**Kick-off: heavy-lift camera drone**

Survey and film crews keep asking us for one aircraft that carries a stabilised camera one day and a heavy sensor the next. We will build a battery-powered multirotor drone with its own camera gimbal, 40 a year, to order.

**Payload and flight**
- Lifts 15 kg under the body, gimbal and camera included where fitted. Customers' sensors bolt up with four M4 screws on a 64 mm square.
- Stays up and lands after any one motor fails, at full payload.
- Hovers for 15 minutes with the camera, with a fifth of the charge left.
- Uses the packs crews already own: 22.2 V, 16 Ah, 76 × 190 × 65 mm, 2.0 kg each.

**Camera**
- Mirrorless body, 120 mm wide and 67 mm high, 0.47 kg with lens, 1/4-20 UNC socket.
- Endless pan; tilt from straight down to 30° up; level picture at 30° of bank.
- In flight, nothing of the aircraft may stand at or below the horizon as the lens sees it. Getting there after take-off may take 15 s.

**Handling**
- At most 1.9 m across the propeller tips.
- Stows in 750 × 750 × 800 mm with the propellers off.
- At most 22 kg with camera and packs, so that two people can lift it.
- Lands at 1 m/s on flat, hard ground at full payload. The level camera mount clears the ground by 75 mm.
- Dry weather, 0 to 40 °C.

**Cost**
- Aim for €12,000 a unit in parts and labour, without camera and packs. At this volume, tooling has to be paid for by very few aircraft.

Processes and suppliers are open. Please come back with a layout, the load cases behind it, and a frank list of what you are not sure of.

# The design

## What 15 kg does to the aircraft

My mass budget with the camera is 16.4 kg: 5.5 airframe, 8.0 packs, 2.9 gimbal and camera. Adding up the aluminium pieces gives nearer 18.8 kg, an estimate until one is weighed. I size for the heavier figure: 18.8 − 2.9 + 15 = 30.9 kg, or 303 N.

- **Hover:** 303 N, continuously.
- **Motor failure:** 303 N with one rotor dead.
- **Landing:** 152 N a leg standing. I estimate 3.5 mm of sink under that load, so 1 m/s gives 1 + √(1 + v²/gδ) = 6.5 g, or 0.99 kN a leg.

## Rotors, folds and legs: the options

| Choice | Option | Verdict |
|---|---|---|
| Rotors within 1.9 m | Four, about 760 mm | Most efficient, but one dead motor brings it down |
| | Eight on eight arms, about 500 mm | No coaxial loss, but eight folds and latches to make and stow |
| | **Four arms, a rotor above and below each** | Costs about 15% of thrust; only four folds |
| Fold | Sideways, on an upright pin | Play in the hinge shows at the rotor |
| | **Downward, pin under the arm** | Thrust presses the joint shut |
| Legs | Fixed | Stand in the picture |
| | Gearbox at the pivot | Its teeth take every landing |
| | **Screw and links at dead centre** | The landing load bypasses the screw |
| Structure | Moulded carbon | Lighter, but needs moulds |
| | **Machined and sheet aluminium** | No moulds, and 22 kg allows it |

The cost aim decides the last row.

## Lift, with a motor to spare

Each 5020 outrunner gives 68 N at its peak, so eight give 8 × 68 × 0.85 = 462 N, 1.5 times the laden weight. Rated torque is 1.2 N m against 1.72 at the peak, which leaves 322 N continuous. A laden hover takes 1.2 × 303/322 = 1.13 N m.

With one motor dead, the opposite pair must be throttled to match: 2 × 68 + 2 × 115.6 = 367 N, still above 303. Holding 303 N that way takes 1.72 × 303/367 = 1.42 N m, above the motors' rating, so the aircraft must be down within about a minute. The autopilot therefore starts the landing itself when a motor dies, and caps the laden flying height at 50 m: at 1 m/s, which the legs bear, that takes 50 s. It measures height from the take-off point, so where the ground on the route lies lower, the crew must first take that drop off the cap. The sink on seven motors has to be tested, and only a faster safe rate could raise the cap. These two limits, and those on leaning in the check below, go into every autopilot before the first flight. The throttle limits in the last list are still missing, as the model has no values for them until they are measured; trial aircraft may fly to settle them, but none goes to a customer until they are in.

The 458 mm propellers sit 606 mm from the centre, so the tips span 1,670 mm.

Hovering with the camera takes 184 N × 10.7 m/s of downwash = 2.0 kW ideal, or 3.6 kW at 55% overall: 161 A. Four packs hold 64 Ah, and 80% of that lasts 19 minutes. Six packs would add 4 kg and break the 22 kg limit.

## A fold that thrust closes

At full thrust an arm lifts 116 N, 309 mm beyond the fold: 36 N m. The pin lies 27 mm below the arm's axis and the faces meet up to 20 mm above it, so pin and faces share a couple of 36/0.047 = 0.77 kN. A 6 mm steel pin in double shear sees 14 MPa.

On the ground the arm's weight opens the joint: about 1 kg at 0.25 m, or 91 N at the latch. The hook's throat is a wedge of about 1 in 10, which draws the faces shut. An M5 safety screw backs it up. The hard landing multiplies the 91 N by 6.5, to 0.59 kN; whether the hook and its M3 studs bear that has to be worked out before release.

The leads cross the fold at most 16.5 mm above the pin, so folding takes 16.5 × π/2 = 26 mm. A wave in the tube pays out 35.

The roots crank up 57 mm from the deck's middle. Each is milled as two hollow halves and bonded, with four screws at the knees, where bending would peel the bond.

## Legs that lock without the motor

A leg leans out 19°, so its foot stands 164 mm outside the pivot: 25 N m standing. The links work 24 mm from the pivot and carry 1.0 kN, or 6.7 kN in the hard landing. With the leg down they stand square to the lead screw, so the nut presses on its slot's wall. It stops within 0.5 mm of dead centre on 14 mm links, so at most 0.24 kN reaches the thread.

Lifting is easy by comparison. Foot, tube and housing ask about 0.94 N m when level. The gear motor's 0.08 N m on a greased M6 screw gives about 145 N, and the shortest lever is 13 mm: about 1.8 N m after losses. The thrust bearing is rated at 2.2 kN. The 26.7 mm stroke takes about 12 s, and the screw locks itself.

The lifted skids pass about 100 mm outside the lower rotors' discs.

Six M4 screws into each deck plate hold a leg bracket. The plates are 40 mm apart, so they work as a box.

## Holding the picture still

Three identical direct drives turn pan, roll and tilt. Each gives 0.42 N m, 1.2 at the peak. Pan is the hardest: 2.6 kg at about 0.12 m, brought to 200°/s in half a second, takes 0.26 N m. Roll and tilt mainly fight imbalance; a camera 5 mm off centre costs 0.47 × 9.81 × 0.005 = 0.023 N m. Slides trim that out. Each shaft runs in a 25 mm and a 17 mm bore bearing, far above these loads.

Pan is endless, so its leads pass a slip ring. The pan motor's driver sits above the ring and keeps that current off it. Roll stops at ±113°, tilt at 138° down and 48° up.

The payload hangs from four posts that pass through the lower plate to a frame resting on rubber mounts. The load squeezes the rubber, so a torn mount drops nothing.

## Making forty a year

| Pieces | Material | Process and what it asks |
|---|---|---|
| Deck plates, trays, motor cheeks | 7075-T6 | Cut from sheet; flat outlines |
| Root shells, hinges, leg brackets, retract housings | 7075-T6 | Milled; open rooms, rounded corners |
| Arm tubes | 6063-T6 | Octagonal tube, sawn and drilled |
| Leg tubes; skids and cradle rods | 7075-T6; 6061-T6 | Sawn round tube |
| Fold pins, lead screws, leg pins | 42CrMo4, zinc | Turned slightly under size for plating |
| Trunnion nuts, thrust bushes | Phosphor bronze | Turned |
| Links, switch plates | Stainless 304 | Cut from sheet |
| Drive housings, gimbal links | 6061-T6 | Turned or milled |
| Roll arm | 6063-T6 | Box tube, bent |
| Gimbal covers, lead guides | PA12 | Printed |

Motors, controllers, propellers, autopilot, radios, bearings and connectors are bought. Motors and electronics stay unsealed, as the brief asks for dry weather only.

## Building and servicing it

Roots, brackets and finished legs go on the lower plate. The upper plate gets its sockets, guides and copper bus plates, and closes the deck. Arms, trays, gimbal, packs and propellers follow.

An arm comes off at its pin once its leads are unplugged at the bus and the autopilot. The leg's end switches adjust from outside. With its arm off, a damaged root slides out between the deck plates once its eight screws are undone.

## Check against the brief

| Target | Verdict |
|---|---|
| 15 kg payload | Thrust to be tested: 322 N continuous against 303 is only 6% spare, and a coaxial loss of 20% instead of the assumed 15% would use it up; payload mount to be tested |
| M4 on 64 mm square | Met, tapped posts at 2 × 32 mm |
| One motor out | To be tested: 367 N of thrust, but for about a minute only, so a laden flight stays within 50 m of the ground, a cap that the buyer has still to be asked about |
| 15 min hover | 19 min worked out; to be tested |
| Customers' packs | Met, four; each needs a fuse and our keyed plug fitted to its leads |
| Camera fit and movement | Met: the body reaches 69 mm to one side, and the hubs' screws stand at 79 mm; each movement by itself; with the aircraft leaning 30° toward the view, the lens looks up only 15°; the limit in the next row leaves 30° of bank only across the view, where it lowers the blades at the edge of a 16 mm picture, 36° off the aim, by 30° × sin 36° = 18°; whether that is enough stays open until the buyer answers |
| Clear at and below horizon | Met in a hover, with blades and skids about 20° above it; a lean of more than that toward anything in the picture would miss it, so with the camera fitted the autopilot stops a lean at 15° toward the lens's aim, where it still looks up 30° and 20 − 15 = 5° are left, and at 18° toward the picture's edges, where 20 − 18 = 2° are left; that costs speed into the wind, and the 2° have to be checked in flight |
| Clear within 15 s | About 12 s; to be tested |
| 1.9 m span | Met, 1.67 m |
| Stowed size | Met, about 651 × 590 × 721 mm |
| 22 kg | Met on the estimate of 18.8 kg; to be weighed |
| 1 m/s landing | To be tested; leg tube about 426 MPa of 503 |
| 75 mm ground clearance | Met standing, 91 mm; about 68 mm for a moment in the hard landing, as the legs sink 6.5 × 3.5 mm; if the 75 mm must hold there too, which the brief leaves open and I have to ask, the cradle rods must end 7 mm higher |
| Dry, 0 to 40 °C | To be tested, motors at full load first |
| €12,000 | Not costed, so parts and labour have to be priced before release; served by four folds, no moulds and three identical drives |

Weak spots I accept:
- At full payload the flight lasts about 9 minutes.
- A wide lens aimed level catches blade tips at the top of the frame.
- Full throttle draws 170 A a pack, above the plugs' continuous 150 A and close to the 175 A fuses, so it is for short bursts. The autopilot must time them and then hold the motors' average to the rated 60 A, 8 × 60/4 = 120 A a pack and still 322 N, except in a landing with a motor dead; single motors may go higher to steer. It reads no current, so the throttle that draws 60 A has to be measured over the packs' range of voltage, and how long the plugs bear 170 A has to be tested.
- The gimbal has no brakes and goes limp without power.
- The octagonal arm tube is no common stock size; it may need an extrusion die of its own for about 39 m a year.

design.py (build123d, millimetres) builds the pieces and their assembly, and ends with product, the parts list, where each made piece names the folder of its shop programs. Its other words: bodies: what moves as one, the first standing still; joins: how the copies of a body hold; joints: a tree, each at 0 in the pose drawn; stops: copies that meet at the end of a range; loops: pins that close a linkage; couples: gears, screws, belts and cables; followers: pushed along until they touch; cables: drawn only; order: each copy with the way it comes from, and how far; show: about six seconds of the product at work; carries: the load of its use; yearly: how many are made in a year; spec: the ratings, loads, sizes and flows of such a product; drives: what moves each axis; tools: tool points with their payload; balances: it walks, flies, swims or balances. Part 1 of 4:

FILE: design.py
"""Coaxial octocopter camera drone: four folding arms, eight rotors, two retracting legs and a three-axis gimbal."""
import math
from functools import cache
from math import asin, atan, cos, degrees, pi, radians, sin, sqrt, tan

from build123d import *


# Screws; those that are not turned by hand or held by a lock nut go in with medium thread-locker
PITCH = {2: 0.4, 2.5: 0.45, 3: 0.5, 4: 0.7, 5: 0.8, 6: 1}
CLEAR = {2.5: 2.9, 3: 3.4, 4: 4.5}
SINK_D = 6.8  # for ISO 10642 M3
LEAD_IN = 0.5
BLEND = 6.5  # where a boss meets its web
RELIEF = 1.1  # behind an M4 thread
BOND, PLUG_BOND = 0.1, 0.15  # glue lines: in a machined socket, and on each side of a plug in a raw tube
RETAIN, AXIAL_PLAY = 0.03, 0.5  # round a bearing ring that is set in retaining compound; behind one that finds its own place
PIN_PLAY = 0.05  # off a pin in a reamed hole; zinc takes 0.016 of it

# Centre frame
DECK_Z, DECK_GAP = 483, 40  # underside above the floor, room between the plates
LOWER_T, UPPER_T = 2, 1.5
DECK_LOW = DECK_Z + LOWER_T
DECK_MID = DECK_LOW + DECK_GAP / 2
DECK_HIGH = DECK_LOW + DECK_GAP
DECK_TOP = DECK_HIGH + UPPER_T
DECK_END = 150
DECK_EDGE = [(50, DECK_END), (56, 116), (86, 116), (113, 144), (144, 113), (120, 89), (120, 40), (129, 30)]  # a quarter of the outline
DECK_WINDOW = [(52, -17), (97, -54), (97, 54), (52, 17)]  # fore and aft only: the sides carry the legs
DECK_LEAD_X, DECK_LEAD_D, TRIM_LIP, TRIM_T = 62, 10, 1.5, 1  # a grommet each side, and rubber trim round the upper windows
DECK_CORNER, DECK_HOLE = 8, 58
SPACER_X, SPACER_W, SPACER_THREAD, SPACER_D = 39.5, 8, 5.5, 6  # the auxiliary board slides out between the rear ones
NOSE_W, NOSE_H, NOSE_T, NOSE_SCREW = 85, 44, 1.5, 11

# Packs
PACK = (76, 190, 65)
FUSE, FUSE_Y, FUSE_Z = (12, 50, 14), 74, 32  # on each pack's inner side
PACK_AT, PACK_EDGE = (75, 97), 6
TRAY_POSTS, TRAY_POST_H = [(90, 66), (44, 105)], 18
TRAY_L, TRAY_T, PAD_T, TRAY_CORNER = 330, 1.5, 4, 6
TRAY_RAIL, TRAY_WINDOWS = 11, [(0, 116), (85, 22), (135, 44)]  # middle and length of each window
TRAY_Z = DECK_TOP + TRAY_POST_H
PACK_Z = TRAY_Z + TRAY_T + PAD_T
STRAP_Y, STRAP_W, STRAP_T, BUCKLE = (35, 145), 20, 1.5, (30, 24, 4)

# Power and avionics
BUS_D, BUS_T, BUS_HOLE, BUS_POST_R, BUS_POST_H = 68, 1.5, 14, 13, 7
SHIELD_D, SHIELD_T = 80, 1  # insulates each pole from the metal above it
BUS_Z = [DECK_HIGH - k * (SHIELD_T + BUS_POST_H + BUS_T) for k in (1, 2)]  # plus, minus
BULLET_D, BULLET_L, BULLET_R, BULLET_SPREAD = 5.5, 14, 26, 11
QS8, QS8_AT, QS8_EARS, QS8_FLANGE, QS8_DROP, QS8_TOP = (12, 26), (23, 117), 22, 5, 15, 33  # QS8 panel connector with a hood over its solder cups
QS8_PIN, QS8_PINS, QS8_SHROUD, QS8_WALL, QS8_KEY = (8, 12), 13, 14, 1.5, 3
PACK_LEAD_D, AUX_LEAD_D, CUP_DROP = 6.3, 2.5, 10  # 8 and 16 AWG; the packs' leads leave their hoods so far under the plate
GUIDE, GUIDE_Y, GUIDE_LANE, GUIDE_SCREW, GUIDE_PILOT = (38, 21, 6), 46, 8, 15.5, (2.3, 10)  # holds the bus's leads apart, and off the plate
GUIDE_Z = [z + 3 for z in BUS_Z]  # its two rows of holes
LOOP_CLIP, LOOP_CLIP_AT, LOOP_CLIP_ANGLE = (16, 10, 10), (56, -98), 55
PILOT, PILOT_PAD, PILOT_PADS = (50, 82, 16), (12, 12, 6), (18, 33)
RADIO, RADIO_Y, RADIO_STEP = (19, 40, 11), -116, 25
SMA_D, SMA_PITCH, SMA_HOLE, SMA_L, SMA_NUT, SMA_Z = 6.35, 0.706, 6.5, 11, (8, 2), -12  # SMA bulkhead socket, 1/4-36 UNS
AERIAL_SEAT, AERIAL_KNEE, AERIAL_SPLAY = 6, 22, 25  # the aerials trail behind the deck
REGULATOR, REGULATOR_X = (18, 30, 8), -40.5
AUX, AUX_Y, AUX_HOLES, AUX_POST_H = (70, 66, 1.6), 100, (31, 29), 8
AUX_PLUGS = {"bus": (0, -27), "leg 1": (30, -12), "leg 2": (-30, -12), "gimbal": (-21.5, -27), "video": (16, -27), "pilot": (0, -8)}
BUTTON_Y, BUTTON_D, BUTTON_L = 138, 8, 12  # M8 x 0.75
MAST_Y, MAST_D, MAST_TOP = 112, 4, 721
MAST_FOOT_D, MAST_FOOT_H, MAST_HEAD_H, MAST_SOCKET = 16, 26, 10, 12
MAST_HEAD_D, MAST_THREAD = 18, 8
ANTENNA_D, ANTENNA_H = 45, 14
MAST_L = MAST_TOP - ANTENNA_H - 2 - (DECK_TOP + MAST_FOOT_H - MAST_SOCKET)

# Arms; x runs out along the arm from the aircraft's centre
ARM_ANGLES = (225, 315, 45, 135)  # front left, front right, rear right, rear left
LATCH_SIDES = (1, -1, 1, -1)
ARM_Z, FOLD_R, REACH = 562, 297, 606
ARM_W, ARM_H, ARM_BEVEL, ARM_WALL = 30, 40, 7, 1.2
INNER_BEVEL = 6.3
RISE, RISE_ANGLE, RISE_RADIUS = ARM_Z - DECK_MID, 50, 30
ROOT_R, KNEE = 112, 85
RIBS, RIB_T, RIB_WINDOW, RIB_SCREW, RIB_CORNER = (4.5, 57.5), 9, (18, 9), 4.5, 7.5
CRANK_WALL = 3  # top and bottom, where the seam is bent crosswise
SEAM_SCREW, SEAM_BOSS_D, SEAM_SEAT = 14.5, 8, 8  # off the middle line, in both walls of each knee
HINGE_L, PLUG_L, PLUG_SCREW = 14, 18, (14, -8)
PLUG_BORE, MOUTH_EDGE = (20, 34, 7.5), 1.5
ROOT_L = FOLD_R - HINGE_L - ROOT_R
KNUCKLE_LAND = 40  # degrees of the knuckle that stay flat beside the hinge's face
KNUCKLE_DROP, KNUCKLE_R, HEEL_L, TONGUE_W, FORK_GAP, FORK_W, LUG_ROOT = 27, 6.5, 10, 7, 9.2, 15, 1  # the two bushes' ends stay apart in the tongue
FOLD_BUSH_BORE = 6  # shaft diameter
FOLD_BUSH_OD = 8  # housing bore
FOLD_BUSH_L = 4  # length in all, flange included
FOLD_BUSH_FLANGE = 12  # flange diameter
FOLD_BUSH_WALL = 1.0  # wall and flange thickness
FOLD_BUSH_CH = 0.6  # length of the 20 degree lead-in outside
FOLD_PIN_D, FOLD_NUT_D, FOLD_NUT_H, FOLD_RANGE = FOLD_BUSH_BORE, 10, 5.5, 90  # pin
FOLD_SHANK = FORK_W + 0.2  # the nuts tighten on the pin's shoulders, and leave the fork's ears unstrained
FOLD_PIN_L, FOLD_SINK = FOLD_SHANK + 2 * FOLD_NUT_H + 3, FOLD_BUSH_OD + 2 * FOLD_BUSH_WALL
LOCK_X, LOCK_TAB_W, LOCK_TAB_T, LOCK_D, LOCK_H, LOCK_STUD = -7, 12, 7, 11, 6, 12
LOCK_THREAD, LOCK_HOLE, LOCK_NECK, LOCK_CONE, LOCK_SINK = 5, 5.3, 3.8, 1.5, 6.8  # cone and countersink find each other from 2 mm off
LOCK_RING, LOCK_RECESS = (4, 2), (8.5, 1.6)  # an O-ring under the head, squeezed 20%, keeps the screw from turning
LOCK_Z = ARM_H / 2 + LOCK_TAB_T + 0.2
LATCH_X, LATCH_SPAN, LATCH_W, LATCH_TAIL, LATCH_TAIL_W, LATCH_T = 8, 16, 14, 14.5, 8, 2.5
STUD_D, STUD_L, STUD_PLAY, SLIDE_WASHER_T = 4, 4, 0.03, 0.8
LATCH_PLAY, LATCH_CAM = 0.1, 1.8  # the throat's outer flank is that far off centre: a wedge of 1 in 10
LATCH_RANGE = 180 - degrees(asin((LATCH_TAIL_W + STUD_D) / 2 / LATCH_SPAN))
TIP_GAP, TIP_L, TIP_END = 30, 22, 2
TUBE_R = FOLD_R + HINGE_L
TUBE_L = REACH - TIP_GAP - TIP_L - TUBE_R
LEAD_HOLE_R, LEAD_HOLE_D = 441, 20
BAND_R, BAND_W, BAND_T = 406, 22, 0.4
ESC_R, ESC, ESC_SINK, TIE_W, TIE_T = 484, (54, 8, 28), (38, 2.5, 26), 7.6, 1.2
CHEEK_T, MOTOR_H = 3, 30
CHEEK_EDGE = [(0, 8), (21, 26), (21, MOTOR_H), (-23, MOTOR_H), (-29, 19), (-41, 13)]
CHEEK_WINDOW = [(9, 22), (-20, 22), (-25, 11), (-4, 11)]
CHEEK_SLOT, CHEEK_SCREW = (-16.5, 25, 14), (-35.5, 9)
SEAT_L, SEAT_T, SEAT_HOLE, SEAT_SCREWS = 40, 8, 10, (-15, -2.5)

# Outrunner 5020: base with four M3 on 25 mm, propeller seat with two M3 at 12 mm round a 4 mm pilot
MOTOR_D, MOTOR_BASE_D, MOTOR_BASE_T, BELL_TOP, PROP_SEAT = 58, 36, 5, 34, 37
MOTOR_PCD, PROP_HOLES, PROP_PILOT = 25, 12, 4
STATOR_D, STATOR_Z, STATOR_H, MOTOR_TUBE_D, MOTOR_SHAFT_D = 50, 7, 20, 17, 6
MOTOR_BEARING, MOTOR_BEARINGS_Z = (6, 13, 5), (2, 21)  # 686
PROP_D, PROP_PITCH, PROP_HUB_D, PROP_HUB_T, PROP_CAP_T = 458, 155, 22, 4, 2
BLADE = [(30, 22, 3.6), (55, 33, 3.4), (90, 41, 3), (135, 37, 2.5), (180, 28, 1.9), (212, 19, 1.4), (PROP_D / 2, 8, 0.9)]  # radius, chord, thickness

# Legs; z runs up the leg's axis from the height of the deck's middle, x outward
LEG_X, LEG_SPLAY, LEG_L, LEG_D, LEG_WALL = 144, 19, 522, 18, 1.5
LEG_RANGE = 90 - LEG_SPLAY
SKID_D, SKID_WALL, SKID_L, SKID_CAP_D, SKID_CAP_L, SKID_CAP_BORE = 16, 1, 420, 23, 24, 15.5
CASE_IN, CASE_OUT, CASE_T, CASE_WALL, CASE_L, CASE_END = -17, 19, 24, 2, 113, 3
CASE_TOP, CASE_CORNER, HEAD_Z, COVER_Z = 23, 8, -32, -25.5  # the head is solid, and has the pivot and the nut's slot in one piece
SOCKET_W, SOCKET_CORNER, SOCKET_L, SOCKET_BOLT, SOCKET_SET = 22, 8, 28, 15, (5, 5)
CASE_SCREWS, CASE_BOSS = [(15.5, -85), (-13.5, -107), (-13.5, -28.5), (15.5, -28.5)], (7, 6)
CASE_VENT, CASE_LEAD_Z, CASE_LEAD_D, ROOM_CORNER = (-5, -86, 12, 3), -74, 6, 2.2
# With the leg down the links stand square to the screw, at dead centre: a landing presses the nut on the wall of its slot, and none of it reaches the screw
PIVOT, CRANK, LINK_L, LINK_T, LINK_RIM = (9.5, 9), 24, 14, 4, 3
PIN_D, PIN_HEAD, SLEEVE_D, CLIP_GROOVE, CLIP_D = 8, (11, 1.5), 10, (6, 0.8), 12  # DIN 6799 6
OVERTRAVEL = 1  # from where a switch stops the nut to the end of its slot; with the leg down, dead centre lies half way
SCREW_X, NUT_Z = PIVOT[0] - LINK_L, PIVOT[1] - CRANK + OVERTRAVEL / 2
SCREW_D, SCREW_TOP, THREAD_END, COLLAR, SPIGOT_OUT = 6, 19, -24.5, (11, 2.5), 5
NUT_D, NUT_W, NUT_L, SLOT_CORNER = 14, 12, CASE_T + 0.2, 3
BUSH_D, BUSH_L, BUSH_FLANGE = 8, 6, (12, 1.5)  # takes the screw's thrust while the leg is let down
THRUST_BEARING, THRUST_PLATE, THRUST_SLOT = (6, 12, 4.5), (17, 3), 7  # F6-12M on a horseshoe: takes it while the leg is lifted
COLLAR_TOP = HEAD_Z - BUSH_FLANGE[1] - 0.1
BEARING_Z = COLLAR_TOP - COLLAR[1] - THRUST_BEARING[2]
LEDGE_Z, CHAMBER_FLOOR = BEARING_Z - THRUST_PLATE[1], -THRUST_BEARING[1] / 2 - 0.2
SCREW_END = LEDGE_Z - SPIGOT_OUT
N20, N20_Z, MOTOR_BORE, MOTOR_BORE_L, SET_SCREW_UP = (12, 10, 24), SCREW_END - 1, 3.05, 10, 2.5  # N20 gear motor
NEST_END, NEST_OUT, NEST_TOP, MOTOR_PAD = -71, 8, 1, (10, 7, 6)  # one pad presses the motor into its nest and one stands behind it
SWITCH, SWITCH_FOOT, SWITCH_HOLES, SWITCH_TABS = (12.8, 6.5, 5.8), 1.5, 6.5, (5.08, 3.5)  # subminiature microswitch, heights from its holes
LEVER_AT, LEVER, LEVER_REST, LEVER_TRIP, LEVER_END = (-5.4, 5.3), (20, 0.3, 3.2), 12.5, 5, 2  # the long lever, and its slopes
SWITCH_X, SWITCH_SLOT, SWITCH_PLATE = 10, (5, 2.2), (11, 5, 2.5)  # each switch slides 2.5 either way in the cover, and is set from outside
SWITCH_GAP = LEVER_AT[1] + LEVER[0] * sin(radians(LEVER_TRIP)) + LEVER[1] / 2
STRIKER_D, STRIKER_X, STRIKER_L, STRIKER_FOOT, STRIKER_BEND, STRIKER_SEAT, STRIKER_GROOVE = 2, -3.5, 74.5, 7, 3, 2, 2.6  # from the nut's middle
STRIKER_Z = CASE_T / 2 - CASE_WALL - SWITCH[2] / 2
BRACKET_BACK, BRACKET_NOSE, BRACKET_CHEEK, BRACKET_PAD = -35, 23, 8, (-2, 5.5)  # a pad on each cheek carries the pivot's pin up to the housing
BRACKET_GAP, LINK_GAP = CASE_T + 0.4, NUT_L + 2 * LINK_T + 0.4
BRACKET_W = LINK_GAP + 2 * BRACKET_CHEEK
BRACKET_POCKET = (-8.5, 15, 32, 4)  # middle, length, height, depth
WING_L, WING_T, WING_RAMP, WING_LEAD = 64, 3, 8, (38.5, 8)  # a web each side takes the leg's load across to the arm's root
BRACKET_HOLES = [(BRACKET_BACK + x, side * y) for x, y in ((4, (LINK_GAP + BRACKET_CHEEK) / 2), (13, (LINK_GAP + BRACKET_CHEEK) / 2), (4, WING_L - 4)) for side in (1, -1)]
PIN_GROOVE_Z, KEEPER_AT = BRACKET_W + 0.15, 8.5  # a screw's head laps over each anchor pin
LEG_PLUG = (8, BRACKET_CHEEK, 32)
LEG_PLUG_AT = Vector(BRACKET_NOSE + LEG_PLUG[0] / 2, (BRACKET_W - BRACKET_CHEEK) / 2, 2 - DECK_GAP / 2)
TEE_D, TEE_L, TEE_H, TEE_FLOOR = 22, 36, 60, 13
TEE_SPOT_FACE = 7
TEE_EARS, TEE_EAR, TEE_SCREW_X, TEE_SLIT, TEE_SAW_D = (29, 55), (34, 10, 10), 13.5, 1.5, 40
TEE_SAW_X = LEG_D / 2 - 1 + TEE_SAW_D / 2
LEG_TUBE_L = LEG_L - CASE_L - TEE_FLOOR

# Payload mount
POST_AT, POST_D, POST_THREAD = 32, 8, 10
BUFFER_AT, BUFFER_D, BUFFER_H, ISOLATOR_T, ISOLATOR_RAIL = 45, 15, 15, 3, 12
PAYLOAD_Z, PAYLOAD_T, PAYLOAD_W, PAYLOAD_POCKET, PAYLOAD_LUG = 425, 8, 77, (54, 4), (12, 8, 6)
PAYLOAD_LEAD_Y = 33  # a bush for the pan motor's leads
PAN_DRIVER, PAN_DRIVER_AT = (16, 28, 4), (17, -7)  # lies in the plate's pocket
POST_L = DECK_LOW + BUFFER_H - PAYLOAD_Z - PAYLOAD_T

# Gimbal drive; z is the output's direction, 0 the housing's face
DRIVE_D, DRIVE_L, HOUSING_L, DRIVE_PCD = 54, 52, 40, 45
HOUSING_RING = (-31, 1.5, 0.3)  # place, width, depth
FRONT_BEARING, REAR_BEARING, FRONT_LIP = (25, 37, 7), (17, 26, 5), 1.5  # 6805 and 6803
STACK_D, STACK_BORE, STACK_L, STACK_Z, COIL_H, ROTOR_BORE = 50, 35, 14, -14, 4, 26  # frameless motor 50 x 14
END_SPIGOT, END_FLANGE = 6, 1
SHAFT_NOSE, SHAFT_BORE, SHAFT_PCD, SHAFT_COLLAR_D, SHAFT_END = 7, 13, 19, 28, -41.5
STOP_PIN, STOP_Z, STOP_R, STOP_CORNER = (3, 10), 2.5, 18.2, 1.6  # a pin in the shaft runs in a sector of the mount
STOP_SEAT = STOP_PIN[0] - 0.02  # press fit for the ISO 2338 m6 pin
CAP_D, CAP_EDGE, CAP_ROOM_D, CAP_WALL, CAP_HOLE, CAP_SINK = 52, 4, 37, 2, 12.5, 5
CAP_PILOT, CAP_LEAD_D, CAP_LEAD_BORE, CAP_SLIT = 1, 8, 6, 4  # the leads are laid in through the slit with their plugs on
CAP_Z = -HOUSING_L - END_FLANGE
CAP_LEAD_Z, ENCODER_Z = (CAP_Z + CAP_WALL - DRIVE_L) / 2, CAP_Z - CAP_PILOT
PHASE_HOLE = (16.5, 130, 5)  # radius, angle, diameter
SLEEVING_BORE = 3
ENCODER_D, ENCODER_HOLE, ENCODER_T, ENCODER_CUT, MAGNET = 36, 19, 1, 9, (15, 18, 3)
ENCODER_PLUG = (-13.5, -1.2)
SLIP_RING_L, SLIP_STUB_D, SLIP_BUSH_L = 38, 6, 4

# Gimbal links; x runs along the tilt axis, the lens looks to -y
PAN_ANGLE, GIMBAL_Z, TILT_Y = 37, 197, -78
ROLL_STOPS, TILT_STOPS = (-113, 113), (-138, 48)  # the controller keeps 3 degrees clear of each
PAN_FACE = PAYLOAD_Z - DRIVE_L
PAN_ARM_Z, PAN_HUB_T, PAN_ARM_T, PAN_ARM_W, PAN_ARM_L = 354, 17, 12, 30, 140
PAN_RECESS, PAN_GROOVE, PAN_SLIDE = (27, 5), (7, 9), (-6, 18)  # the upright slides so far to balance pan
HOOD_EDGE = [(60, -9), (146, -9), (146, 23), (88, 29), (60, 29)]
HOOD_WALL, HOOD_KNOB, HOOD_SCREW = 2, (9, 72), (0, 130)
UPRIGHT_Y, UPRIGHT_W, UPRIGHT_D, UPRIGHT_FOOT, UPRIGHT_WALL, UPRIGHT_TOP = 85.5, 46, 19, 29, 2.5, 12
UPRIGHT_H = PAN_ARM_Z - GIMBAL_Z
UPRIGHT_SCREW, UPRIGHT_PANEL = (9.5, UPRIGHT_D / 2), (32, 84, 0.6)
MOUNT_T = 5
BACK_D, BACK_TOP, BACK_WALL, BACK_SCREWS, BACK_LEAD = 23, 141, 2, (18.5, (38, 135)), (48, 12)
CONTROLLER, CONTROLLER_FOOT = (30, 10, 76), 50
ROLL_Y = UPRIGHT_Y + MOUNT_T - SHAFT_NOSE
YOKE_X, YOKE_W, YOKE_H, YOKE_WALL, YOKE_EDGE, YOKE_BEND, YOKE_END = 116, 15, 35, 2, 2, 70, 33
YOKE_SHIFT = -23  # the cradle hangs off the roll axis, so that it balances the tilt drive
YOKE_L = ROLL_Y - TILT_Y - YOKE_END
YOKE_PLUG, YOKE_BOND, YOKE_LEAD, YOKE_LEAD_D, YOKE_ACCESS = 20, 0.3, 98, 10, 25
TILT_FACE, TILT_PIN = 110, 135  # the stop pin's angle from upright, with the camera level
HUB_X = TILT_FACE - SHAFT_NOSE
HUB_D, HUB_T, HUB_RECESS, HUB_DROP, HUB_NECK, HUB_FLOOR, HUB_BORE = 30, 21, 1.5, 24, 20, 6, 8
IDLER_BEARING, AXLE_FLANGE, AXLE_SHOULDER, IDLER_RECESS = (8, 16, 5), 5, 6.5, (27, 2)  # 688; it floats 2.5 each way
ROD_X, ROD_D, ROD_WALL, ROD_L = 92, 14, 2, 98
ROD_RIM, ROD_PLUG_L = (17, 2), 12
BAR_Z, BAR_W, BAR_H, BAR_EYE_D, BAR_EYE_H, BAR_KNOBS = -38, 20, 14, 22, 18, (-25, 0)
BAR_WINDOW, BAR_WINDOW_STEP = (35, 13), 40
BASE_X, BASE_W, BASE_L, BASE_FLOOR, BASE_TOP = 6, 60, 50, 26, 34
BASE_WINDOW, BASE_KNOBS, BASE_SCREW, BASE_LOCK = (46, 12, 16.5), (-20, 22), (25, 20), (-12, 30.5)
ARCA_W, ARCA_BEVEL, ARCA_PLAY, ARCA_L, ARCA_T, ARCA_SLOT = 38, 3, 0.1, 80, 10, (16, 20)  # Arca-Swiss dovetail
ARCA_STOPS = [(side * 11, side * 36.5) for side in (1, -1)]  # safety screws, whose heads meet the base
SENSOR_CASE_H, SENSOR, SENSOR_LEAD = 22, (24, 20, 6), (12, -4)
CONVERTER, CONVERTER_DROP = (40, 8, 18), 19  # behind the sensor's case
LEAD_CLIP, LEAD_CLIP_Y, LEAD_CLIP_X = (10, 10, 4), 22, -70  # under the idler mount and behind the cross bar
CAMERA, CAMERA_LENS_X, CAMERA_FRONT, LENS_D, LENS_L, LENS_Z = (120, 30, 67), 15, -13, 62, 60, 32
LENS_SEAT, BAYONET, GRIP_KEY_X = 26, (46, 42, 2), -56
TRIPOD_D = 6.35  # 1/4-20 UNC

BASE = (Align.CENTER, Align.CENTER, Align.MIN)
X, Y, Z = Vector(1, 0, 0), Vector(0, 1, 0), Vector(0, 0, 1)
SIDES = (1, -1)


def polar(radius, angle):
    return radius * cos(radians(angle)), radius * sin(radians(angle))


def ring(diameter, count, start):
    return [polar(diameter / 2, start + 360 * k / count) for k in range(count)]


def corners(x, y):
    return [(x, y), (-x, y), (-x, -y), (x, -y)]


def level(z, points):
    return [(x, y, z) for x, y in points]


def in_bracket(x, z):
    """A point of the lowered leg as the bracket sees it."""
    return tuple(Vector(x, z).rotate(Axis.Z, LEG_SPLAY))[:2]


def nut_height(lift):
    """Where the nut stands with the leg lifted by that angle."""
    across, down = polar(CRANK, 90 - lift)
    return PIVOT[1] - down + sqrt(LINK_L**2 - (LINK_L - across) ** 2)


STROKE = nut_height(LEG_RANGE) - NUT_Z
PIVOT_AT, ANCHOR = in_bracket(*PIVOT), in_bracket(PIVOT[0], PIVOT[1] - CRANK)
LINK_ANGLE = degrees(asin(OVERTRAVEL / 2 / LINK_L))
KEEPER = (ANCHOR[0] - KEEPER_AT, ANCHOR[1])
SWITCH_Y = [NUT_Z - STRIKER_L - STRIKER_D / 2 - SWITCH_GAP, NUT_Z - STRIKER_L + STROKE + STRIKER_D / 2 + SWITCH_GAP]  # leg down, leg up
SWITCH_SCREWS = [(SWITCH_X + side * SWITCH_HOLES / 2, y) for y in SWITCH_Y for side in SIDES]
SET_SCREWS = [(side * SOCKET_SET[0], -CASE_L - SOCKET_SET[1]) for side in SIDES]
SPACERS = corners(SPACER_X, DECK_END - SPACER_W / 2)
KNEE_RUN = RISE_RADIUS * tan(radians(RISE_ANGLE / 2))
KNEES = [(Vector(KNEE - KNEE_RUN, RISE_RADIUS), -90), (Vector(KNEE + RISE / tan(radians(RISE_ANGLE)) + KNEE_RUN, RISE - RISE_RADIUS), 90)]
SEAM_SCREWS = [tuple(centre + Vector(polar(RISE_RADIUS + side * SEAM_SCREW, angle + RISE_ANGLE / 2)))[:2] for centre, angle in KNEES for side in SIDES]
ROOT_SCREWS = [tuple(Vector(ROOT_R + x, side * RIB_SCREW).rotate(Axis.Z, a))[:2] for a in ARM_ANGLES for x in RIBS for side in SIDES]
BRACKET_SCREWS = [(side * (LEG_X + x), y) for side in SIDES for x, y in BRACKET_HOLES]
TRAY_SCREWS = [p for post in TRAY_POSTS for p in corners(*post)]
TRAY_HOLES = [(x - PACK_AT[0], side * y) for x, y in TRAY_POSTS for side in SIDES]
QS8_SCREWS = [(x + side * QS8_EARS / 2, y) for x, y in corners(*QS8_AT) for side in SIDES]
AUX_SCREWS = [(x, AUX_Y + y) for x, y in corners(*AUX_HOLES)]
GUIDE_SCREWS, DECK_LEADS = corners(GUIDE_SCREW, GUIDE_Y), [(side * DECK_LEAD_X, 0) for side in SIDES]
BUS_SCREWS = ring(2 * BUS_POST_R, 3, 90)
BULLET_ANGLES = [a + side * BULLET_SPREAD for a in ARM_ANGLES for side in SIDES]
MOTOR_SCREWS = ring(MOTOR_PCD, 4, 45)
PROP_SCREWS = ring(PROP_HOLES, 2, 0)
FACE_SCREWS, SHAFT_SCREWS, CAP_SCREWS = ring(DRIVE_PCD, 4, 45), ring(SHAFT_PCD, 4, 45), ring(DRIVE_PCD, 3, 30)
HUB_SCREWS = ring(SHAFT_PCD, 4, 0)[:3]
END_ANGLES, END_SCREW_Z = (90, 210, 330), END_SPIGOT / 2 - HOUSING_L
BACK_HOLES = [(side * BACK_SCREWS[0], z) for z in BACK_SCREWS[1] for side in SIDES]


# ---- Features ----

def hole(d, depth, along, *points):
    with Locations(*[Location(Plane(p, z_dir=along)) for p in points]):
        Cylinder(d / 2, depth, align=BASE, mode=Mode.SUBTRACT)


def tapped(d, depth, along, *points):
    """A blind thread at its major diameter, with two pitches of core hole below it."""
    hole(d - PITCH[d], depth + 2 * PITCH[d], along, *points)
    hole(d, depth, along, *points)


def countersunk(depth, along, *points):
    hole(CLEAR[3], depth, along, *points)
    with Locations(*[Location(Plane(p, z_dir=along)) for p in points]):
        Cone(SINK_D / 2, 0, SINK_D / 2, align=BASE, mode=Mode.SUBTRACT)


def block(x, y, z, mode=Mode.ADD):
    """A box between two values on each axis."""
    with Locations(tuple(sum(span) / 2 for span in (x, y, z))):
        Box(*(abs(b - a) for a, b in (x, y, z)), mode=mode)


def disc(d, z0, z1, mode=Mode.ADD):
    with Locations((0, 0, (z0 + z1) / 2)):
        Cylinder(d / 2, abs(z1 - z0), mode=mode)


def lathe_profile(*points):
    """Half a section about z through (diameter, z) or (diameter, z, chamfer)."""
    with BuildSketch(Plane.XZ) as section:
        Polygon(*[(p[0] / 2, p[1]) for p in points], align=None)
        for d, z, size in (p for p in points if len(p) == 3):
            chamfer(section.vertices().sort_by_distance((d / 2, z, 0))[0], size)
    return section.sketch


def rounded(points, radius):
    with BuildSketch() as outline:
        Polygon(*points, align=None)
        fillet(outline.vertices(), radius)
    return outline.sketch


def boss_and_web(d, width, start, end, corner=0.0):
    """A round boss at the origin, blended into a web that runs along y."""
    with BuildSketch() as outline:
        Circle(d / 2)
        with Locations((0, (start + end) / 2)):
            RectangleRounded(width, end - start, corner) if corner else Rectangle(width, end - start)
        fillet([v for v in outline.vertices() if abs(Vector(v).length - d / 2) < 0.01 and abs(abs(v.X) - width / 2) < 0.01], BLEND)
    return outline.sketch


def octagon(grow=0.0):
    """The arms' section, grown or shrunk all round."""
    with BuildSketch() as section:
        Rectangle(ARM_W + 2 * grow, ARM_H + 2 * grow)
        chamfer(section.vertices(), ARM_BEVEL + grow * (2 - sqrt(2)))
    return section.sketch


# ---- Centre frame ----

def deck_outline(windows):
    half = DECK_EDGE + [(x, -y) for x, y in reversed(DECK_EDGE)]
    edge, window = rounded(half + [(-x, -y) for x, y in half], DECK_CORNER), rounded(DECK_WINDOW, DECK_CORNER)
    with BuildSketch() as outline:
        add(edge)
        for angle in windows:
            add(window, rotation=angle, mode=Mode.SUBTRACT)
        with Locations(*ROOT_SCREWS, *SPACERS):
            Circle(CLEAR[3] / 2, mode=Mode.SUBTRACT)
        with Locations(*BRACKET_SCREWS):
            Circle(CLEAR[4] / 2, mode=Mode.SUBTRACT)
    return outline.sketch


def make_lower_plate():
    with BuildPart() as plate:
        extrude(deck_outline([270]), LOWER_T, dir=Z)
        hole(DECK_HOLE, LOWER_T, Z, (0, 0, 0))
        hole(POST_D + 5, LOWER_T, Z, *level(0, corners(POST_AT, POST_AT)))
        hole(CLEAR[4], LOWER_T, Z, *level(0, corners(BUFFER_AT, BUFFER_AT)))
        hole(CLEAR[3], LOWER_T, Z, *level(0, AUX_SCREWS))
        with BuildSketch():
            with Locations((0, AUX_Y - 10)):
                RectangleRounded(AUX[0] - 22, AUX[1] + 10, DECK_CORNER)  # air for the board
        extrude(amount=LOWER_T, mode=Mode.SUBTRACT)
    return plate.part


def make_upper_plate():
    with BuildPart() as plate:
        extrude(deck_outline([90, 270]), UPPER_T, dir=Z)
        hole(CLEAR[3], UPPER_T, Z, *level(0, TRAY_SCREWS + BUS_SCREWS + GUIDE_SCREWS))
        hole(DECK_LEAD_D, UPPER_T, Z, *level(0, DECK_LEADS))
        hole(CLEAR[2.5], UPPER_T, Z, *level(0, QS8_SCREWS))
        hole(CLEAR[4], UPPER_T, Z, (0, MAST_Y, 0))
        hole(BUTTON_D + 0.2, UPPER_T, Z, (0, BUTTON_Y, 0))
        with BuildSketch():
            with Locations(*corners(*QS8_AT)):
                RectangleRounded(QS8[0] + 0.5, QS8[1] + 0.5, 1)
        extrude(amount=UPPER_T, mode=Mode.SUBTRACT)
    return plate.part


def make_deck_spacer():
    """Stands between the plates, and takes the screws of the nose or tail plate."""
    with BuildPart() as spacer:
        Box(SPACER_W, SPACER_W, DECK_GAP)
        for side in SIDES:
            tapped(3, SPACER_THREAD, -side * Z, (0, 0, side * DECK_GAP / 2))
            hole(3, SPACER_W, Y, (0, -SPACER_W / 2, side * NOSE_SCREW))
    return spacer.part


def end_plate_outline():
    with BuildSketch() as outline:
        RectangleRounded(NOSE_W, NOSE_H, 1)
        with Locations(*corners(SPACER_X, NOSE_SCREW)):
            Circle(CLEAR[3] / 2, mode=Mode.SUBTRACT)
    return outline.sketch


def make_nose_plate():
    with BuildPart() as nose:
        extrude(end_plate_outline(), NOSE_T)
    return nose.part


def make_tail_plate():
    """Carries the three aerials."""
    with BuildPart() as tail:
        extrude(end_plate_outline(), NOSE_T)
        hole(SMA_HOLE, NOSE_T, Z, *[(k * RADIO_STEP, SMA_Z, 0) for k in (-1, 0, 1)])
    return tail.part


def tray_outline(screw_d):
    with BuildSketch() as outline:
        RectangleRounded(PACK[0], TRAY_L, TRAY_CORNER)
        for y, length in TRAY_WINDOWS:
            with Locations(*{(0, y), (0, -y)}):
                RectangleRounded(PACK[0] - 2 * TRAY_RAIL, length, TRAY_CORNER, mode=Mode.SUBTRACT)
        with Locations(*TRAY_HOLES):
            Circle(screw_d / 2, mode=Mode.SUBTRACT)
    return outline.sketch


def make_battery_tray():
    with BuildPart() as tray:
        extrude(tray_outline(CLEAR[3]), TRAY_T)
    return tray.part


def make_grip_pad():
    with BuildPart() as pad:
        extrude(tray_outline(7), PAD_T)
    return pad.part


def make_bus_plate():
    with BuildPart() as plate:
        disc(BUS_D, 0, BUS_T)
        hole(BUS_HOLE, BUS_T, Z, (0, 0, 0))
        hole(CLEAR[3], BUS_T, Z, *level(0, BUS_SCREWS))
    return plate.part


def make_bus_shield():
    with BuildPart() as shield:
        disc(SHIELD_D, 0, SHIELD_T)
        hole(CLEAR[3], SHIELD_T, Z, *level(0, BUS_SCREWS))
    return shield.part


def make_lead_guide():
    """Hangs under the upper plate, which is y = 0; the leads are threaded through it before they are soldered."""
    wide, high, thick = GUIDE
    with BuildPart() as guide:
        with BuildSketch() as face:
            Rectangle(wide, high, align=(Align.CENTER, Align.MAX))
            fillet(face.vertices().group_by(Axis.Y)[0], BLEND)
            for z in GUIDE_Z:
                with Locations(*[(side * GUIDE_LANE, z - DECK_HIGH) for side in SIDES]):
                    Circle(PACK_LEAD_D / 2 + 0.1, mode=Mode.SUBTRACT)
                with Locations((0, z - DECK_HIGH)):
                    Circle(AUX_LEAD_D / 2 + 0.25, mode=Mode.SUBTRACT)
        extrude(amount=thick / 2, both=True)
        hole(*GUIDE_PILOT, -Y, *[(side * GUIDE_SCREW, 0, 0) for side in SIDES])
    return guide.part


def make_auxiliary_board():
    with BuildPart() as board:
        with BuildSketch():
            Rectangle(*AUX[:2])
            with Locations(*corners(*AUX_HOLES)):
                Circle(3.2 / 2, mode=Mode.SUBTRACT)
        extrude(amount=AUX[2])
    return board.part


def make_mast_foot():
    floor = MAST_FOOT_H - MAST_SOCKET
    with BuildPart() as foot:
        revolve(lathe_profile((0, 0), (MAST_FOOT_D, 0), (MAST_FOOT_D, 4), (9, 12), (9, MAST_FOOT_H, LEAD_IN), (0, MAST_FOOT_H)))
        hole(MAST_D + BOND, MAST_SOCKET, Z, (0, 0, floor))
        tapped(4, MAST_THREAD, Z, (0, 0, 0))
    return foot.part


def make_mast_head():
    with BuildPart() as head:
        revolve(lathe_profile((0, 0), (7, 0), (7, MAST_HEAD_H - 5), (MAST_HEAD_D, MAST_HEAD_H - 1), (MAST_HEAD_D, MAST_HEAD_H), (0, MAST_HEAD_H)))
        hole(MAST_D + BOND, MAST_HEAD_H - 2, Z, (0, 0, 0))
    return head.part


def make_isolator_plate():
    with BuildPart() as plate:
        with BuildSketch() as outline:
            Rectangle(2 * POST_AT + ISOLATOR_RAIL, 2 * POST_AT + ISOLATOR_RAIL)
            for angle in (45, 135):
                SlotCenterToCenter(2 * sqrt(2) * BUFFER_AT, BUFFER_D, rotation=angle)
            RectangleRounded(2 * POST_AT - 6, 2 * POST_AT - 6, ISOLATOR_RAIL, mode=Mode.SUBTRACT)
            with Locations(*corners(POST_AT, POST_AT), *corners(BUFFER_AT, BUFFER_AT)):
                Circle(CLEAR[4] / 2, mode=Mode.SUBTRACT)
        extrude(amount=ISOLATOR_T)
    return plate.part


def make_payload_post():
    with BuildPart() as post:
        revolve(lathe_profile((0, 0), (POST_D, 0, 0.3), (POST_D, POST_L, 0.3), (0, POST_L)))
        tapped(4, POST_THREAD, Z, (0, 0, 0))
        tapped(4, POST_THREAD, -Z, (0, 0, POST_L))
    return post.part


def make_payload_plate():
    with BuildPart() as plate:
        with BuildSketch():
            RectangleRounded(PAYLOAD_W, PAYLOAD_W, PAYLOAD_W / 2 - POST_AT)
        extrude(amount=PAYLOAD_T)
        with BuildSketch(Plane.XY.offset(PAYLOAD_T)):
            RectangleRounded(*[PAYLOAD_POCKET[0]] * 2, 6)
        extrude(amount=-PAYLOAD_POCKET[1], mode=Mode.SUBTRACT)
        with BuildSketch():  # a lug under each post hides its screw's head
            with Locations(*corners(POST_AT, POST_AT)):
                Circle(PAYLOAD_LUG[0] / 2)
                Circle(PAYLOAD_LUG[1] / 2, mode=Mode.SUBTRACT)
        extrude(amount=-PAYLOAD_LUG[2])
        hole(CLEAR[4], PAYLOAD_T, Z, *level(0, corners(POST_AT, POST_AT)))
        hole(CLEAR[2.5], PAYLOAD_T, Z, *level(0, CAP_SCREWS))
        hole(SHAFT_BORE, PAYLOAD_T, Z, (0, 0, 0))
        hole(CAP_LEAD_D, PAYLOAD_T, Z, (0, PAYLOAD_LEAD_Y, 0))
    return plate.part


# ---- Arms ----

def crank_outline(half, start, end):
    """The root's side view: a band that rises from the deck to the arm."""
    shift, top = half * tan(radians(RISE_ANGLE / 2)), KNEE + RISE / tan(radians(RISE_ANGLE))
    bends = {(KNEE + shift, -half): RISE_RADIUS + half, (top + shift, RISE - half): RISE_RADIUS - half,
             (top - shift, RISE + half): RISE_RADIUS + half, (KNEE - shift, half): RISE_RADIUS - half}
    knees = list(bends)
    with BuildSketch() as band:
        Polygon((start, -half), *knees[:2], (end, RISE - half), (end, RISE + half), *knees[2:], (start, half), align=None)
        for point, radius in bends.items():
            fillet(band.vertices().sort_by_distance((*point, 0))[0], radius)
    return band.sketch


def root_rooms():
    """The two rooms in a root shell, between and beyond its ribs. The second leaves the crank's walls thick, with two bosses in each knee, and opens out for the hinge."""
    half, inner, outer = ARM_H / 2 - ARM_WALL, RIBS[0] + RIB_T / 2, RIBS[1] - RIB_T / 2
    between = rounded([(inner, -half), (outer, -half), (outer, half), (inner, half)], RIB_CORNER)
    narrow, boss, crank_end = ARM_H / 2 - CRANK_WALL - RIB_CORNER, SEAM_BOSS_D / 2 + RIB_CORNER, KNEES[1][0].X
    core = crank_outline(narrow, outer + RIB_T + RIB_CORNER, ROOT_L + RIB_CORNER)
    with BuildSketch() as beyond:
        with Locations((crank_end, RISE)):
            Rectangle(ROOT_L + RIB_CORNER - crank_end, 2 * (half - RIB_CORNER), align=(Align.MIN, Align.CENTER))
        with Locations(*[(crank_end, RISE + side * (narrow + boss)) for side in SIDES]):
            Circle(boss, mode=Mode.SUBTRACT)
        add(core)
        with Locations(*SEAM_SCREWS):
            Circle(boss, mode=Mode.SUBTRACT)
        offset(amount=RIB_CORNER)
    return between, beyond.sketch


@cache
def root_half():
    """Half of a cranked arm root; z = 0 is the seam."""
    with BuildPart() as shell:
        extrude(crank_outline(ARM_H / 2, 0, ROOT_L), ARM_W / 2)
        chamfer([e for e in shell.edges().group_by(Axis.Z)[-1] if 0.1 < e.center().X < ROOT_L - 0.1], ARM_BEVEL)
        for outline in root_rooms():
            with BuildPart(mode=Mode.SUBTRACT) as room:
                extrude(outline, ARM_W / 2 - ARM_WALL)
                chamfer([e for e in room.edges().group_by(Axis.Z)[-1] if e.center().X < ROOT_L + RIB_CORNER], INNER_BEVEL)
        block((0, RIBS[1] + RIB_T), (-RIB_WINDOW[0] / 2, RIB_WINDOW[0] / 2), (0, RIB_WINDOW[1]), Mode.SUBTRACT)  # way for the leads
        hole(3, ARM_H, Y, *[(x, -ARM_H / 2, RIB_SCREW) for x in RIBS])
        hole(CLEAR[3], ARM_WALL, -Z, (ROOT_L - PLUG_SCREW[0], RISE + PLUG_SCREW[1], ARM_W / 2))
    return shell.part


def make_root_shell_right():
    half = root_half()
    with BuildPart() as shell:
        add(half)
        tapped(2.5, 7, Z, *level(0, SEAM_SCREWS))
    return shell.part


def make_root_shell_left():
    """Four screws draw the halves together at the knees, where bending would peel the bond."""
    half = root_half()
    with BuildPart() as shell:
        mirror(half, Plane.XY)
        hole(CLEAR[2.5], SEAM_SEAT, -Z, *level(0, SEAM_SCREWS))
        hole(5, ARM_W / 2, -Z, *level(-SEAM_SEAT, SEAM_SCREWS))
    return shell.part


def plug_body(way, length, end_wall=0.0):
    """An octagonal body from x = 0, with a spigot for the tube, pointing that way along x."""
    with BuildPart() as body:
        extrude(Plane.YZ * octagon(), way * length)
        extrude(Plane.YZ.offset(way * length) * octagon(-ARM_WALL - PLUG_BOND), way * PLUG_L)
        chamfer(body.edges().group_by(Axis.X)[-1 if way > 0 else 0], LEAD_IN)
        with BuildSketch(Plane.YZ.offset(way * end_wall)):
            RectangleRounded(*PLUG_BORE)
        extrude(amount=way * (length + PLUG_L), mode=Mode.SUBTRACT)
        if not end_wall:  # the leads slide over this mouth as the arm folds
            fillet(body.faces().sort_by(Axis.X)[0 if way > 0 else -1].inner_wires().edges(), MOUTH_EDGE)
        hole(3, ARM_W, Y, (way * (length + PLUG_SCREW[0]), -ARM_W / 2, PLUG_SCREW[1]))
    return body.part


def knuckle_outline(way):
    foot = KNUCKLE_DROP - ARM_H / 2
    with BuildSketch(Plane.XZ) as lug:
        with Locations((0, -KNUCKLE_DROP)):
            Circle(KNUCKLE_R)
        Polygon((0, -ARM_H / 2), (way * HINGE_L, -ARM_H / 2), (way * KNUCKLE_R / sqrt(2), -KNUCKLE_DROP - KNUCKLE_R / sqrt(2)), (0, -KNUCKLE_DROP), align=None)
        with Locations((0, -KNUCKLE_DROP)):
            land = [(0, 0), (0, KNUCKLE_R), (-way * KNUCKLE_R * tan(radians(KNUCKLE_LAND / 2)), KNUCKLE_R), polar(KNUCKLE_R, 90 + way * KNUCKLE_LAND)]
            Polygon(*land[::way], align=None)
            if way > 0:  # the heel stops the folded arm
                Polygon(polar(KNUCKLE_R, 90 + degrees(asin(KNUCKLE_R / foot))), (-foot, 0), (-foot, -HEEL_L), (KNUCKLE_R * sqrt(2) - HEEL_L, -HEEL_L), polar(KNUCKLE_R, -45), (0, 0), align=None)
    return lug.sketch


def lug(way, width, gap=0.0):
    """The tongue or the fork under a hinge's half, rounded at its roots."""
    outline = knuckle_outline(way)
    with BuildPart() as knuckle:
        extrude(outline, ARM_W / 2 - ARM_BEVEL, both=True)
        with BuildSketch(Plane.YZ):
            with Locations(*[(side * (width + ARM_W) / 2, -ARM_H) for side in SIDES]):
                RectangleRounded(ARM_W, ARM_H, LUG_ROOT)
            if gap:
                with Locations((0, -ARM_H)):
                    RectangleRounded(gap, ARM_H, LUG_ROOT)
        extrude(amount=HINGE_L, both=True, mode=Mode.SUBTRACT)
    return knuckle.part


def make_root_hinge():
    body, fork = plug_body(-1, HINGE_L), lug(-1, FORK_W, FORK_GAP)
    with BuildPart() as hinge:
        add(body)
        add(fork)
        hole(FOLD_PIN_D, FORK_W, Y, (0, -FORK_W / 2, -KNUCKLE_DROP))
        hole(3, ARM_W, Y, (LATCH_X - LATCH_SPAN, -ARM_W / 2, 0))
        hole(LOCK_HOLE, ARM_H / 2, Z, (LOCK_X, 0, 0))
        with Locations(Plane((LOCK_X, 0, ARM_H / 2), z_dir=-Z)):
            Cone(LOCK_SINK / 2, 0, LOCK_SINK / 2, align=BASE, mode=Mode.SUBTRACT)
    return hinge.part


def make_arm_hinge():
    body, tongue = plug_body(1, HINGE_L), lug(1, TONGUE_W)
    with BuildPart() as hinge:
        add(body)
        add(tongue)
        with BuildSketch(Plane.XY.offset(LOCK_Z)):  # the tab carries the safety screw
            with Locations((LOCK_X / 2 + 2, 0)):
                SlotCenterToCenter(4 - LOCK_X, LOCK_TAB_W)
        extrude(amount=-LOCK_TAB_T - 0.2)
        block((-HINGE_L, 0), (-ARM_W, ARM_W), (0, LOCK_Z - LOCK_TAB_T), Mode.SUBTRACT)
        hole(FOLD_BUSH_OD, TONGUE_W, Y, (0, -TONGUE_W / 2, -KNUCKLE_DROP))
        with Locations(*[Plane((0, side * TONGUE_W / 2, -KNUCKLE_DROP), z_dir=-side * Y) for side in SIDES]):
            Cone(FOLD_SINK / 2, 0, FOLD_SINK / 2, align=BASE, mode=Mode.SUBTRACT)  # clears the bend of each bush's flange
        hole(3, ARM_W, Y, (LATCH_X, -ARM_W / 2, 0))
        hole(LOCK_THREAD, LOCK_TAB_T, -Z, (LOCK_X, 0, LOCK_Z))
        hole(*LOCK_RECESS, -Z, (LOCK_X, 0, LOCK_Z))
    return hinge.part


def make_fold_pin():
    shank, end = FOLD_SHANK / 2, FOLD_PIN_L / 2
    half = [(FOLD_PIN_D - PIN_PLAY, shank), (3, shank), (3, shank + RELIEF), (4, shank + RELIEF), (4, end, LEAD_IN), (0, end)]
    with BuildPart() as pin:
        revolve(lathe_profile(*half, *[(p[0], -p[1], *p[2:]) for p in reversed(half)]))
    return pin.part


def make_safety_screw():
    with BuildPart() as screw:
        revolve(lathe_profile((0, -LOCK_STUD), (LOCK_THREAD, -LOCK_STUD, LOCK_CONE), (LOCK_THREAD, -LOCK_RING[1]), (LOCK_NECK, -LOCK_RING[1]), (LOCK_NECK, 0),
                              (LOCK_D, 0, LEAD_IN), (LOCK_D, LOCK_H, 1), (0, LOCK_H)))
    return screw.part


def make_fold_latch():
    """A hook that turns on a stud of the arm and drops over one of the root; its throat wedges the joint's faces together."""
    home = LATCH_SPAN - LATCH_PLAY / 2 - STUD_PLAY
    with BuildPart() as latch:
        with BuildSketch():
            with Locations((-LATCH_SPAN / 2, 0)):
                SlotCenterToCenter(LATCH_SPAN, LATCH_W)
            with Locations((LATCH_TAIL / 2, 0)):
                SlotCenterToCenter(LATCH_TAIL, LATCH_TAIL_W)
            for centre in (0, -LATCH_CAM):
                with BuildLine(mode=Mode.PRIVATE) as throat:
                    CenterArc((0, centre), sqrt(home**2 + centre**2), 180 + degrees(atan(centre / home)), 45)
                SlotArc(throat.wire(), STUD_D + LATCH_PLAY, mode=Mode.SUBTRACT)
            Circle(STUD_D / 2, mode=Mode.SUBTRACT)
            with Locations((LATCH_TAIL - 4, 0)):
                SlotCenterToCenter(8, 3, mode=Mode.SUBTRACT)
        extrude(amount=LATCH_T)
    return latch.part

def make_arm_tube():
    with BuildPart() as tube:
        extrude(Plane.YZ * octagon(), TUBE_L)
        extrude(Plane.YZ * octagon(-ARM_WALL), TUBE_L, mode=Mode.SUBTRACT)
        hole(CLEAR[3], ARM_W, Y, *[(x, -ARM_W / 2, PLUG_SCREW[1]) for x in (PLUG_SCREW[0], TUBE_L - PLUG_SCREW[0])])
        hole(LEAD_HOLE_D, ARM_W, Y, (LEAD_HOLE_R - TUBE_R, -ARM_W / 2, 0))
    return tube.part


def make_arm_tip():
    body = plug_body(-1, TIP_L, TIP_END)
    with BuildPart() as tip:
        add(body)
        hole(3, ARM_W, Y, *[(CHEEK_SCREW[0] + TIP_GAP, -ARM_W / 2, side * CHEEK_SCREW[1]) for side in SIDES])
    return tip.part


def make_motor_cheek():
    edge = rounded(CHEEK_EDGE + [(x, -y) for x, y in reversed(CHEEK_EDGE)], 2)
    windows = [rounded([(x, side * y) for x, y in CHEEK_WINDOW[::side]], 1.5) for side in SIDES]
    with BuildPart() as cheek:
        with BuildSketch():
            add(edge)
            add(windows, mode=Mode.SUBTRACT)
            with Locations((CHEEK_SLOT[0], 0)):
                RectangleRounded(*CHEEK_SLOT[1:], 2, mode=Mode.SUBTRACT)
            with Locations(*[(x, side * y) for x, y in (CHEEK_SCREW, *[(x, MOTOR_H - SEAT_T / 2) for x in SEAT_SCREWS]) for side in SIDES]):
                Circle(CLEAR[3] / 2, mode=Mode.SUBTRACT)
        extrude(amount=CHEEK_T)
    return cheek.part


def make_motor_plate():
    with BuildPart() as plate:
        with BuildSketch():
            RectangleRounded(SEAT_L, ARM_W, 1.5)
            with Locations(*MOTOR_SCREWS):
                Circle(CLEAR[3] / 2, mode=Mode.SUBTRACT)
            Circle(SEAT_HOLE / 2, mode=Mode.SUBTRACT)
        extrude(amount=-SEAT_T)
        for side in SIDES:
            tapped(3, 6, -side * Y, *[(x, side * ARM_W / 2, -SEAT_T / 2) for x in SEAT_SCREWS])
    return plate.part


def make_propeller_cap():
    with BuildPart() as cap:
        disc(PROP_HUB_D, 0, PROP_CAP_T)
        hole(CLEAR[3], PROP_CAP_T, Z, *level(0, PROP_SCREWS))
    return cap.part


# ---- Legs ----

def make_leg_bracket():
    half, web, cheek, boss = DECK_GAP / 2, BRACKET_BACK + WING_T, BRACKET_W / 2, WING_L - BRACKET_CHEEK
    wing = [(BRACKET_NOSE, cheek), (web, cheek), (web, boss - WING_RAMP), (BRACKET_BACK + BRACKET_CHEEK, boss), (BRACKET_BACK + BRACKET_CHEEK, WING_L), (BRACKET_BACK, WING_L)]
    (pad, step), (middle, long, high, deep) = BRACKET_PAD, BRACKET_POCKET
    with BuildPart() as bracket:
        with BuildSketch() as plan:
            Polygon(*wing, *[(x, -y) for x, y in reversed(wing)], align=None)
            fillet(plan.vertices().filter_by_position(Axis.X, web - 0.1, web + 0.1), BLEND)
            fillet([v for v in plan.vertices() if abs(v.Y) > WING_L - 0.1], 2)
            with Locations(((web + pad) / 2, 0)):
                RectangleRounded(pad - web, LINK_GAP, BLEND, mode=Mode.SUBTRACT)
        extrude(amount=half, both=True)
        block((pad - BLEND, BRACKET_NOSE), (-BRACKET_GAP / 2, BRACKET_GAP / 2), (-half, half), Mode.SUBTRACT)
        block((pad - BLEND, BRACKET_NOSE), (-LINK_GAP / 2, LINK_GAP / 2), (-half, step), Mode.SUBTRACT)  # room for the links
        hole(PIN_D, BRACKET_W, Y, *[(x, -cheek, z) for x, z in (PIVOT_AT, ANCHOR)])
        hole(4, BRACKET_W, Y, (KEEPER[0], -cheek, KEEPER[1]))
        hole(WING_LEAD[1], WING_T, X, (BRACKET_BACK, WING_LEAD[0], 0))
        for way in SIDES:
            hole(PIN_HEAD[0] + 0.2, PIN_HEAD[1], -way * Y, (ANCHOR[0], way * cheek, ANCHOR[1]))
            tapped(4, 8, -way * Z, *level(way * half, BRACKET_HOLES))
            with BuildSketch(Plane((middle, way * cheek, 0), x_dir=X, z_dir=way * Y)):
                RectangleRounded(long, high, 5.5)
            extrude(amount=-deep, mode=Mode.SUBTRACT)
    return bracket.part


def case_room(*islands):
    """The room under the cover, round its screws' bosses and those rectangles, each given by its spans along x and y."""
    left, right, floor = CASE_IN + CASE_WALL, CASE_OUT - CASE_WALL, CASE_END - CASE_L
    with BuildSketch() as room:
        Polygon((left, floor), (right, floor), (right, HEAD_Z), (left, HEAD_Z), align=None)
        with Locations(*CASE_SCREWS[:2]):
            RectangleRounded(*CASE_BOSS, 1, mode=Mode.SUBTRACT)
        for (x0, x1), (y0, y1) in islands:
            Polygon((x0, y0), (x1, y0), (x1, y1), (x0, y1), align=None, mode=Mode.SUBTRACT)
        offset(amount=-ROOM_CORNER)
        offset(amount=ROOM_CORNER)
    return room.sketch


def make_retract_housing():
    """Lies on its side: y runs up the leg, the open side looks to +z."""
    half, inside, nest = CASE_T / 2, CASE_T / 2 - CASE_WALL, N20[0] / 2 + 0.05
    with BuildPart() as case:
        with BuildSketch() as side:
            Polygon((CASE_IN, -CASE_L), (CASE_OUT, -CASE_L), (CASE_OUT, CASE_TOP), (CASE_IN, CASE_TOP), align=None)
            fillet(side.vertices().group_by(Axis.Y)[-1], CASE_CORNER)
            with Locations((SCREW_X, NUT_Z + STROKE / 2)):
                RectangleRounded(NUT_W + PIN_PLAY, STROKE + NUT_D + 2 * OVERTRAVEL, SLOT_CORNER, mode=Mode.SUBTRACT)
            with Locations(PIVOT):
                Circle(SLEEVE_D / 2, mode=Mode.SUBTRACT)
            with Locations(CASE_VENT[:2]):
                SlotOverall(*CASE_VENT[2:], mode=Mode.SUBTRACT)
        extrude(amount=half, both=True)
        block((CASE_IN, CASE_OUT), (CASE_END - CASE_L, COVER_Z), (inside, half), Mode.SUBTRACT)  # rebate for the cover
        extrude(Plane.XY.offset(-inside) * case_room(((CASE_IN, NEST_OUT), (NEST_END, HEAD_Z))), CASE_T, mode=Mode.SUBTRACT)
        extrude(Plane.XY.offset(NEST_TOP) * case_room(((CASE_IN, SCREW_X - nest), (NEST_END, LEDGE_Z))), CASE_T, mode=Mode.SUBTRACT)
        with BuildSketch(Plane.XY.offset(CHAMBER_FLOOR)):  # the thrust bearing's chamber, and the way that it comes in
            with Locations((SCREW_X, (HEAD_Z + LEDGE_Z) / 2)):
                RectangleRounded(2 * (SCREW_X - CASE_IN - CASE_WALL), HEAD_Z - LEDGE_Z, ROOM_CORNER)
            with Locations((SCREW_X, (LEDGE_Z + NEST_END) / 2)):
                Rectangle(THRUST_SLOT, LEDGE_Z - NEST_END)
        extrude(amount=CASE_T, mode=Mode.SUBTRACT)
        block((SCREW_X - nest, SCREW_X + nest), (NEST_END, LEDGE_Z), (-N20[1] / 2, inside), Mode.SUBTRACT)  # the motor's nest
        groove = [SCREW_X + STRIKER_X + way * STRIKER_GROOVE / 2 for way in (-1, 1)]
        block(groove, (HEAD_Z, NUT_Z), (STRIKER_Z - STRIKER_GROOVE / 2, half), Mode.SUBTRACT)
        with BuildSketch(Plane.XZ.offset(CASE_L)):
            RectangleRounded(SOCKET_W, SOCKET_W, SOCKET_CORNER)
            Circle((LEG_D + BOND) / 2, mode=Mode.SUBTRACT)
        extrude(amount=SOCKET_L)
        hole(CLEAR[3], CASE_T, Z, (0, -CASE_L - SOCKET_BOLT, -half))
        hole(BUSH_D, CASE_TOP - HEAD_Z, -Y, (SCREW_X, CASE_TOP, 0))
        hole(CASE_LEAD_D, CASE_WALL, -X, (CASE_OUT, CASE_LEAD_Z, 0))
        tapped(2.5, 6, -Z, *level(inside, CASE_SCREWS))
        hole(3, CASE_T, Z, *level(-half, SET_SCREWS))
    return case.part


def make_retract_cover():
    """Carries the two end switches, and no load of the leg."""
    low, high = CASE_END - CASE_L + 0.1, COVER_Z - 0.1
    with BuildPart() as cover:
        with BuildSketch():
            Polygon((CASE_IN, low), (CASE_OUT, low), (CASE_OUT, high), (CASE_IN, high), align=None)
            with Locations(CASE_VENT[:2]):
                SlotOverall(*CASE_VENT[2:], mode=Mode.SUBTRACT)
            with Locations(*SWITCH_SCREWS):
                SlotCenterToCenter(*SWITCH_SLOT, rotation=90, mode=Mode.SUBTRACT)
        extrude(amount=CASE_WALL)
        hole(CLEAR[2.5], CASE_WALL, Z, *level(0, CASE_SCREWS))
    return cover.part


def make_pivot_sleeve():
    end = BRACKET_GAP / 2 - 0.05
    with BuildPart() as sleeve:
        revolve(lathe_profile((PIN_D, -end), (SLEEVE_D - RETAIN, -end), (SLEEVE_D - RETAIN, end, 0.3), (PIN_D, end)))
    return sleeve.part


def make_leg_pin():
    """Goes through the bracket, head on one cheek and clip on the other."""
    (head, high), (groove, wide), shank = PIN_HEAD, CLIP_GROOVE, PIN_D - PIN_PLAY
    end = PIN_GROOVE_Z + wide + 1.5
    with BuildPart() as pin:
        revolve(lathe_profile((0, -high), (head, -high), (head, 0), (shank, 0), (shank, PIN_GROOVE_Z), (groove, PIN_GROOVE_Z), (groove, PIN_GROOVE_Z + wide),
                              (shank, PIN_GROOVE_Z + wide), (shank, end, LEAD_IN), (0, end)))
    return pin.part
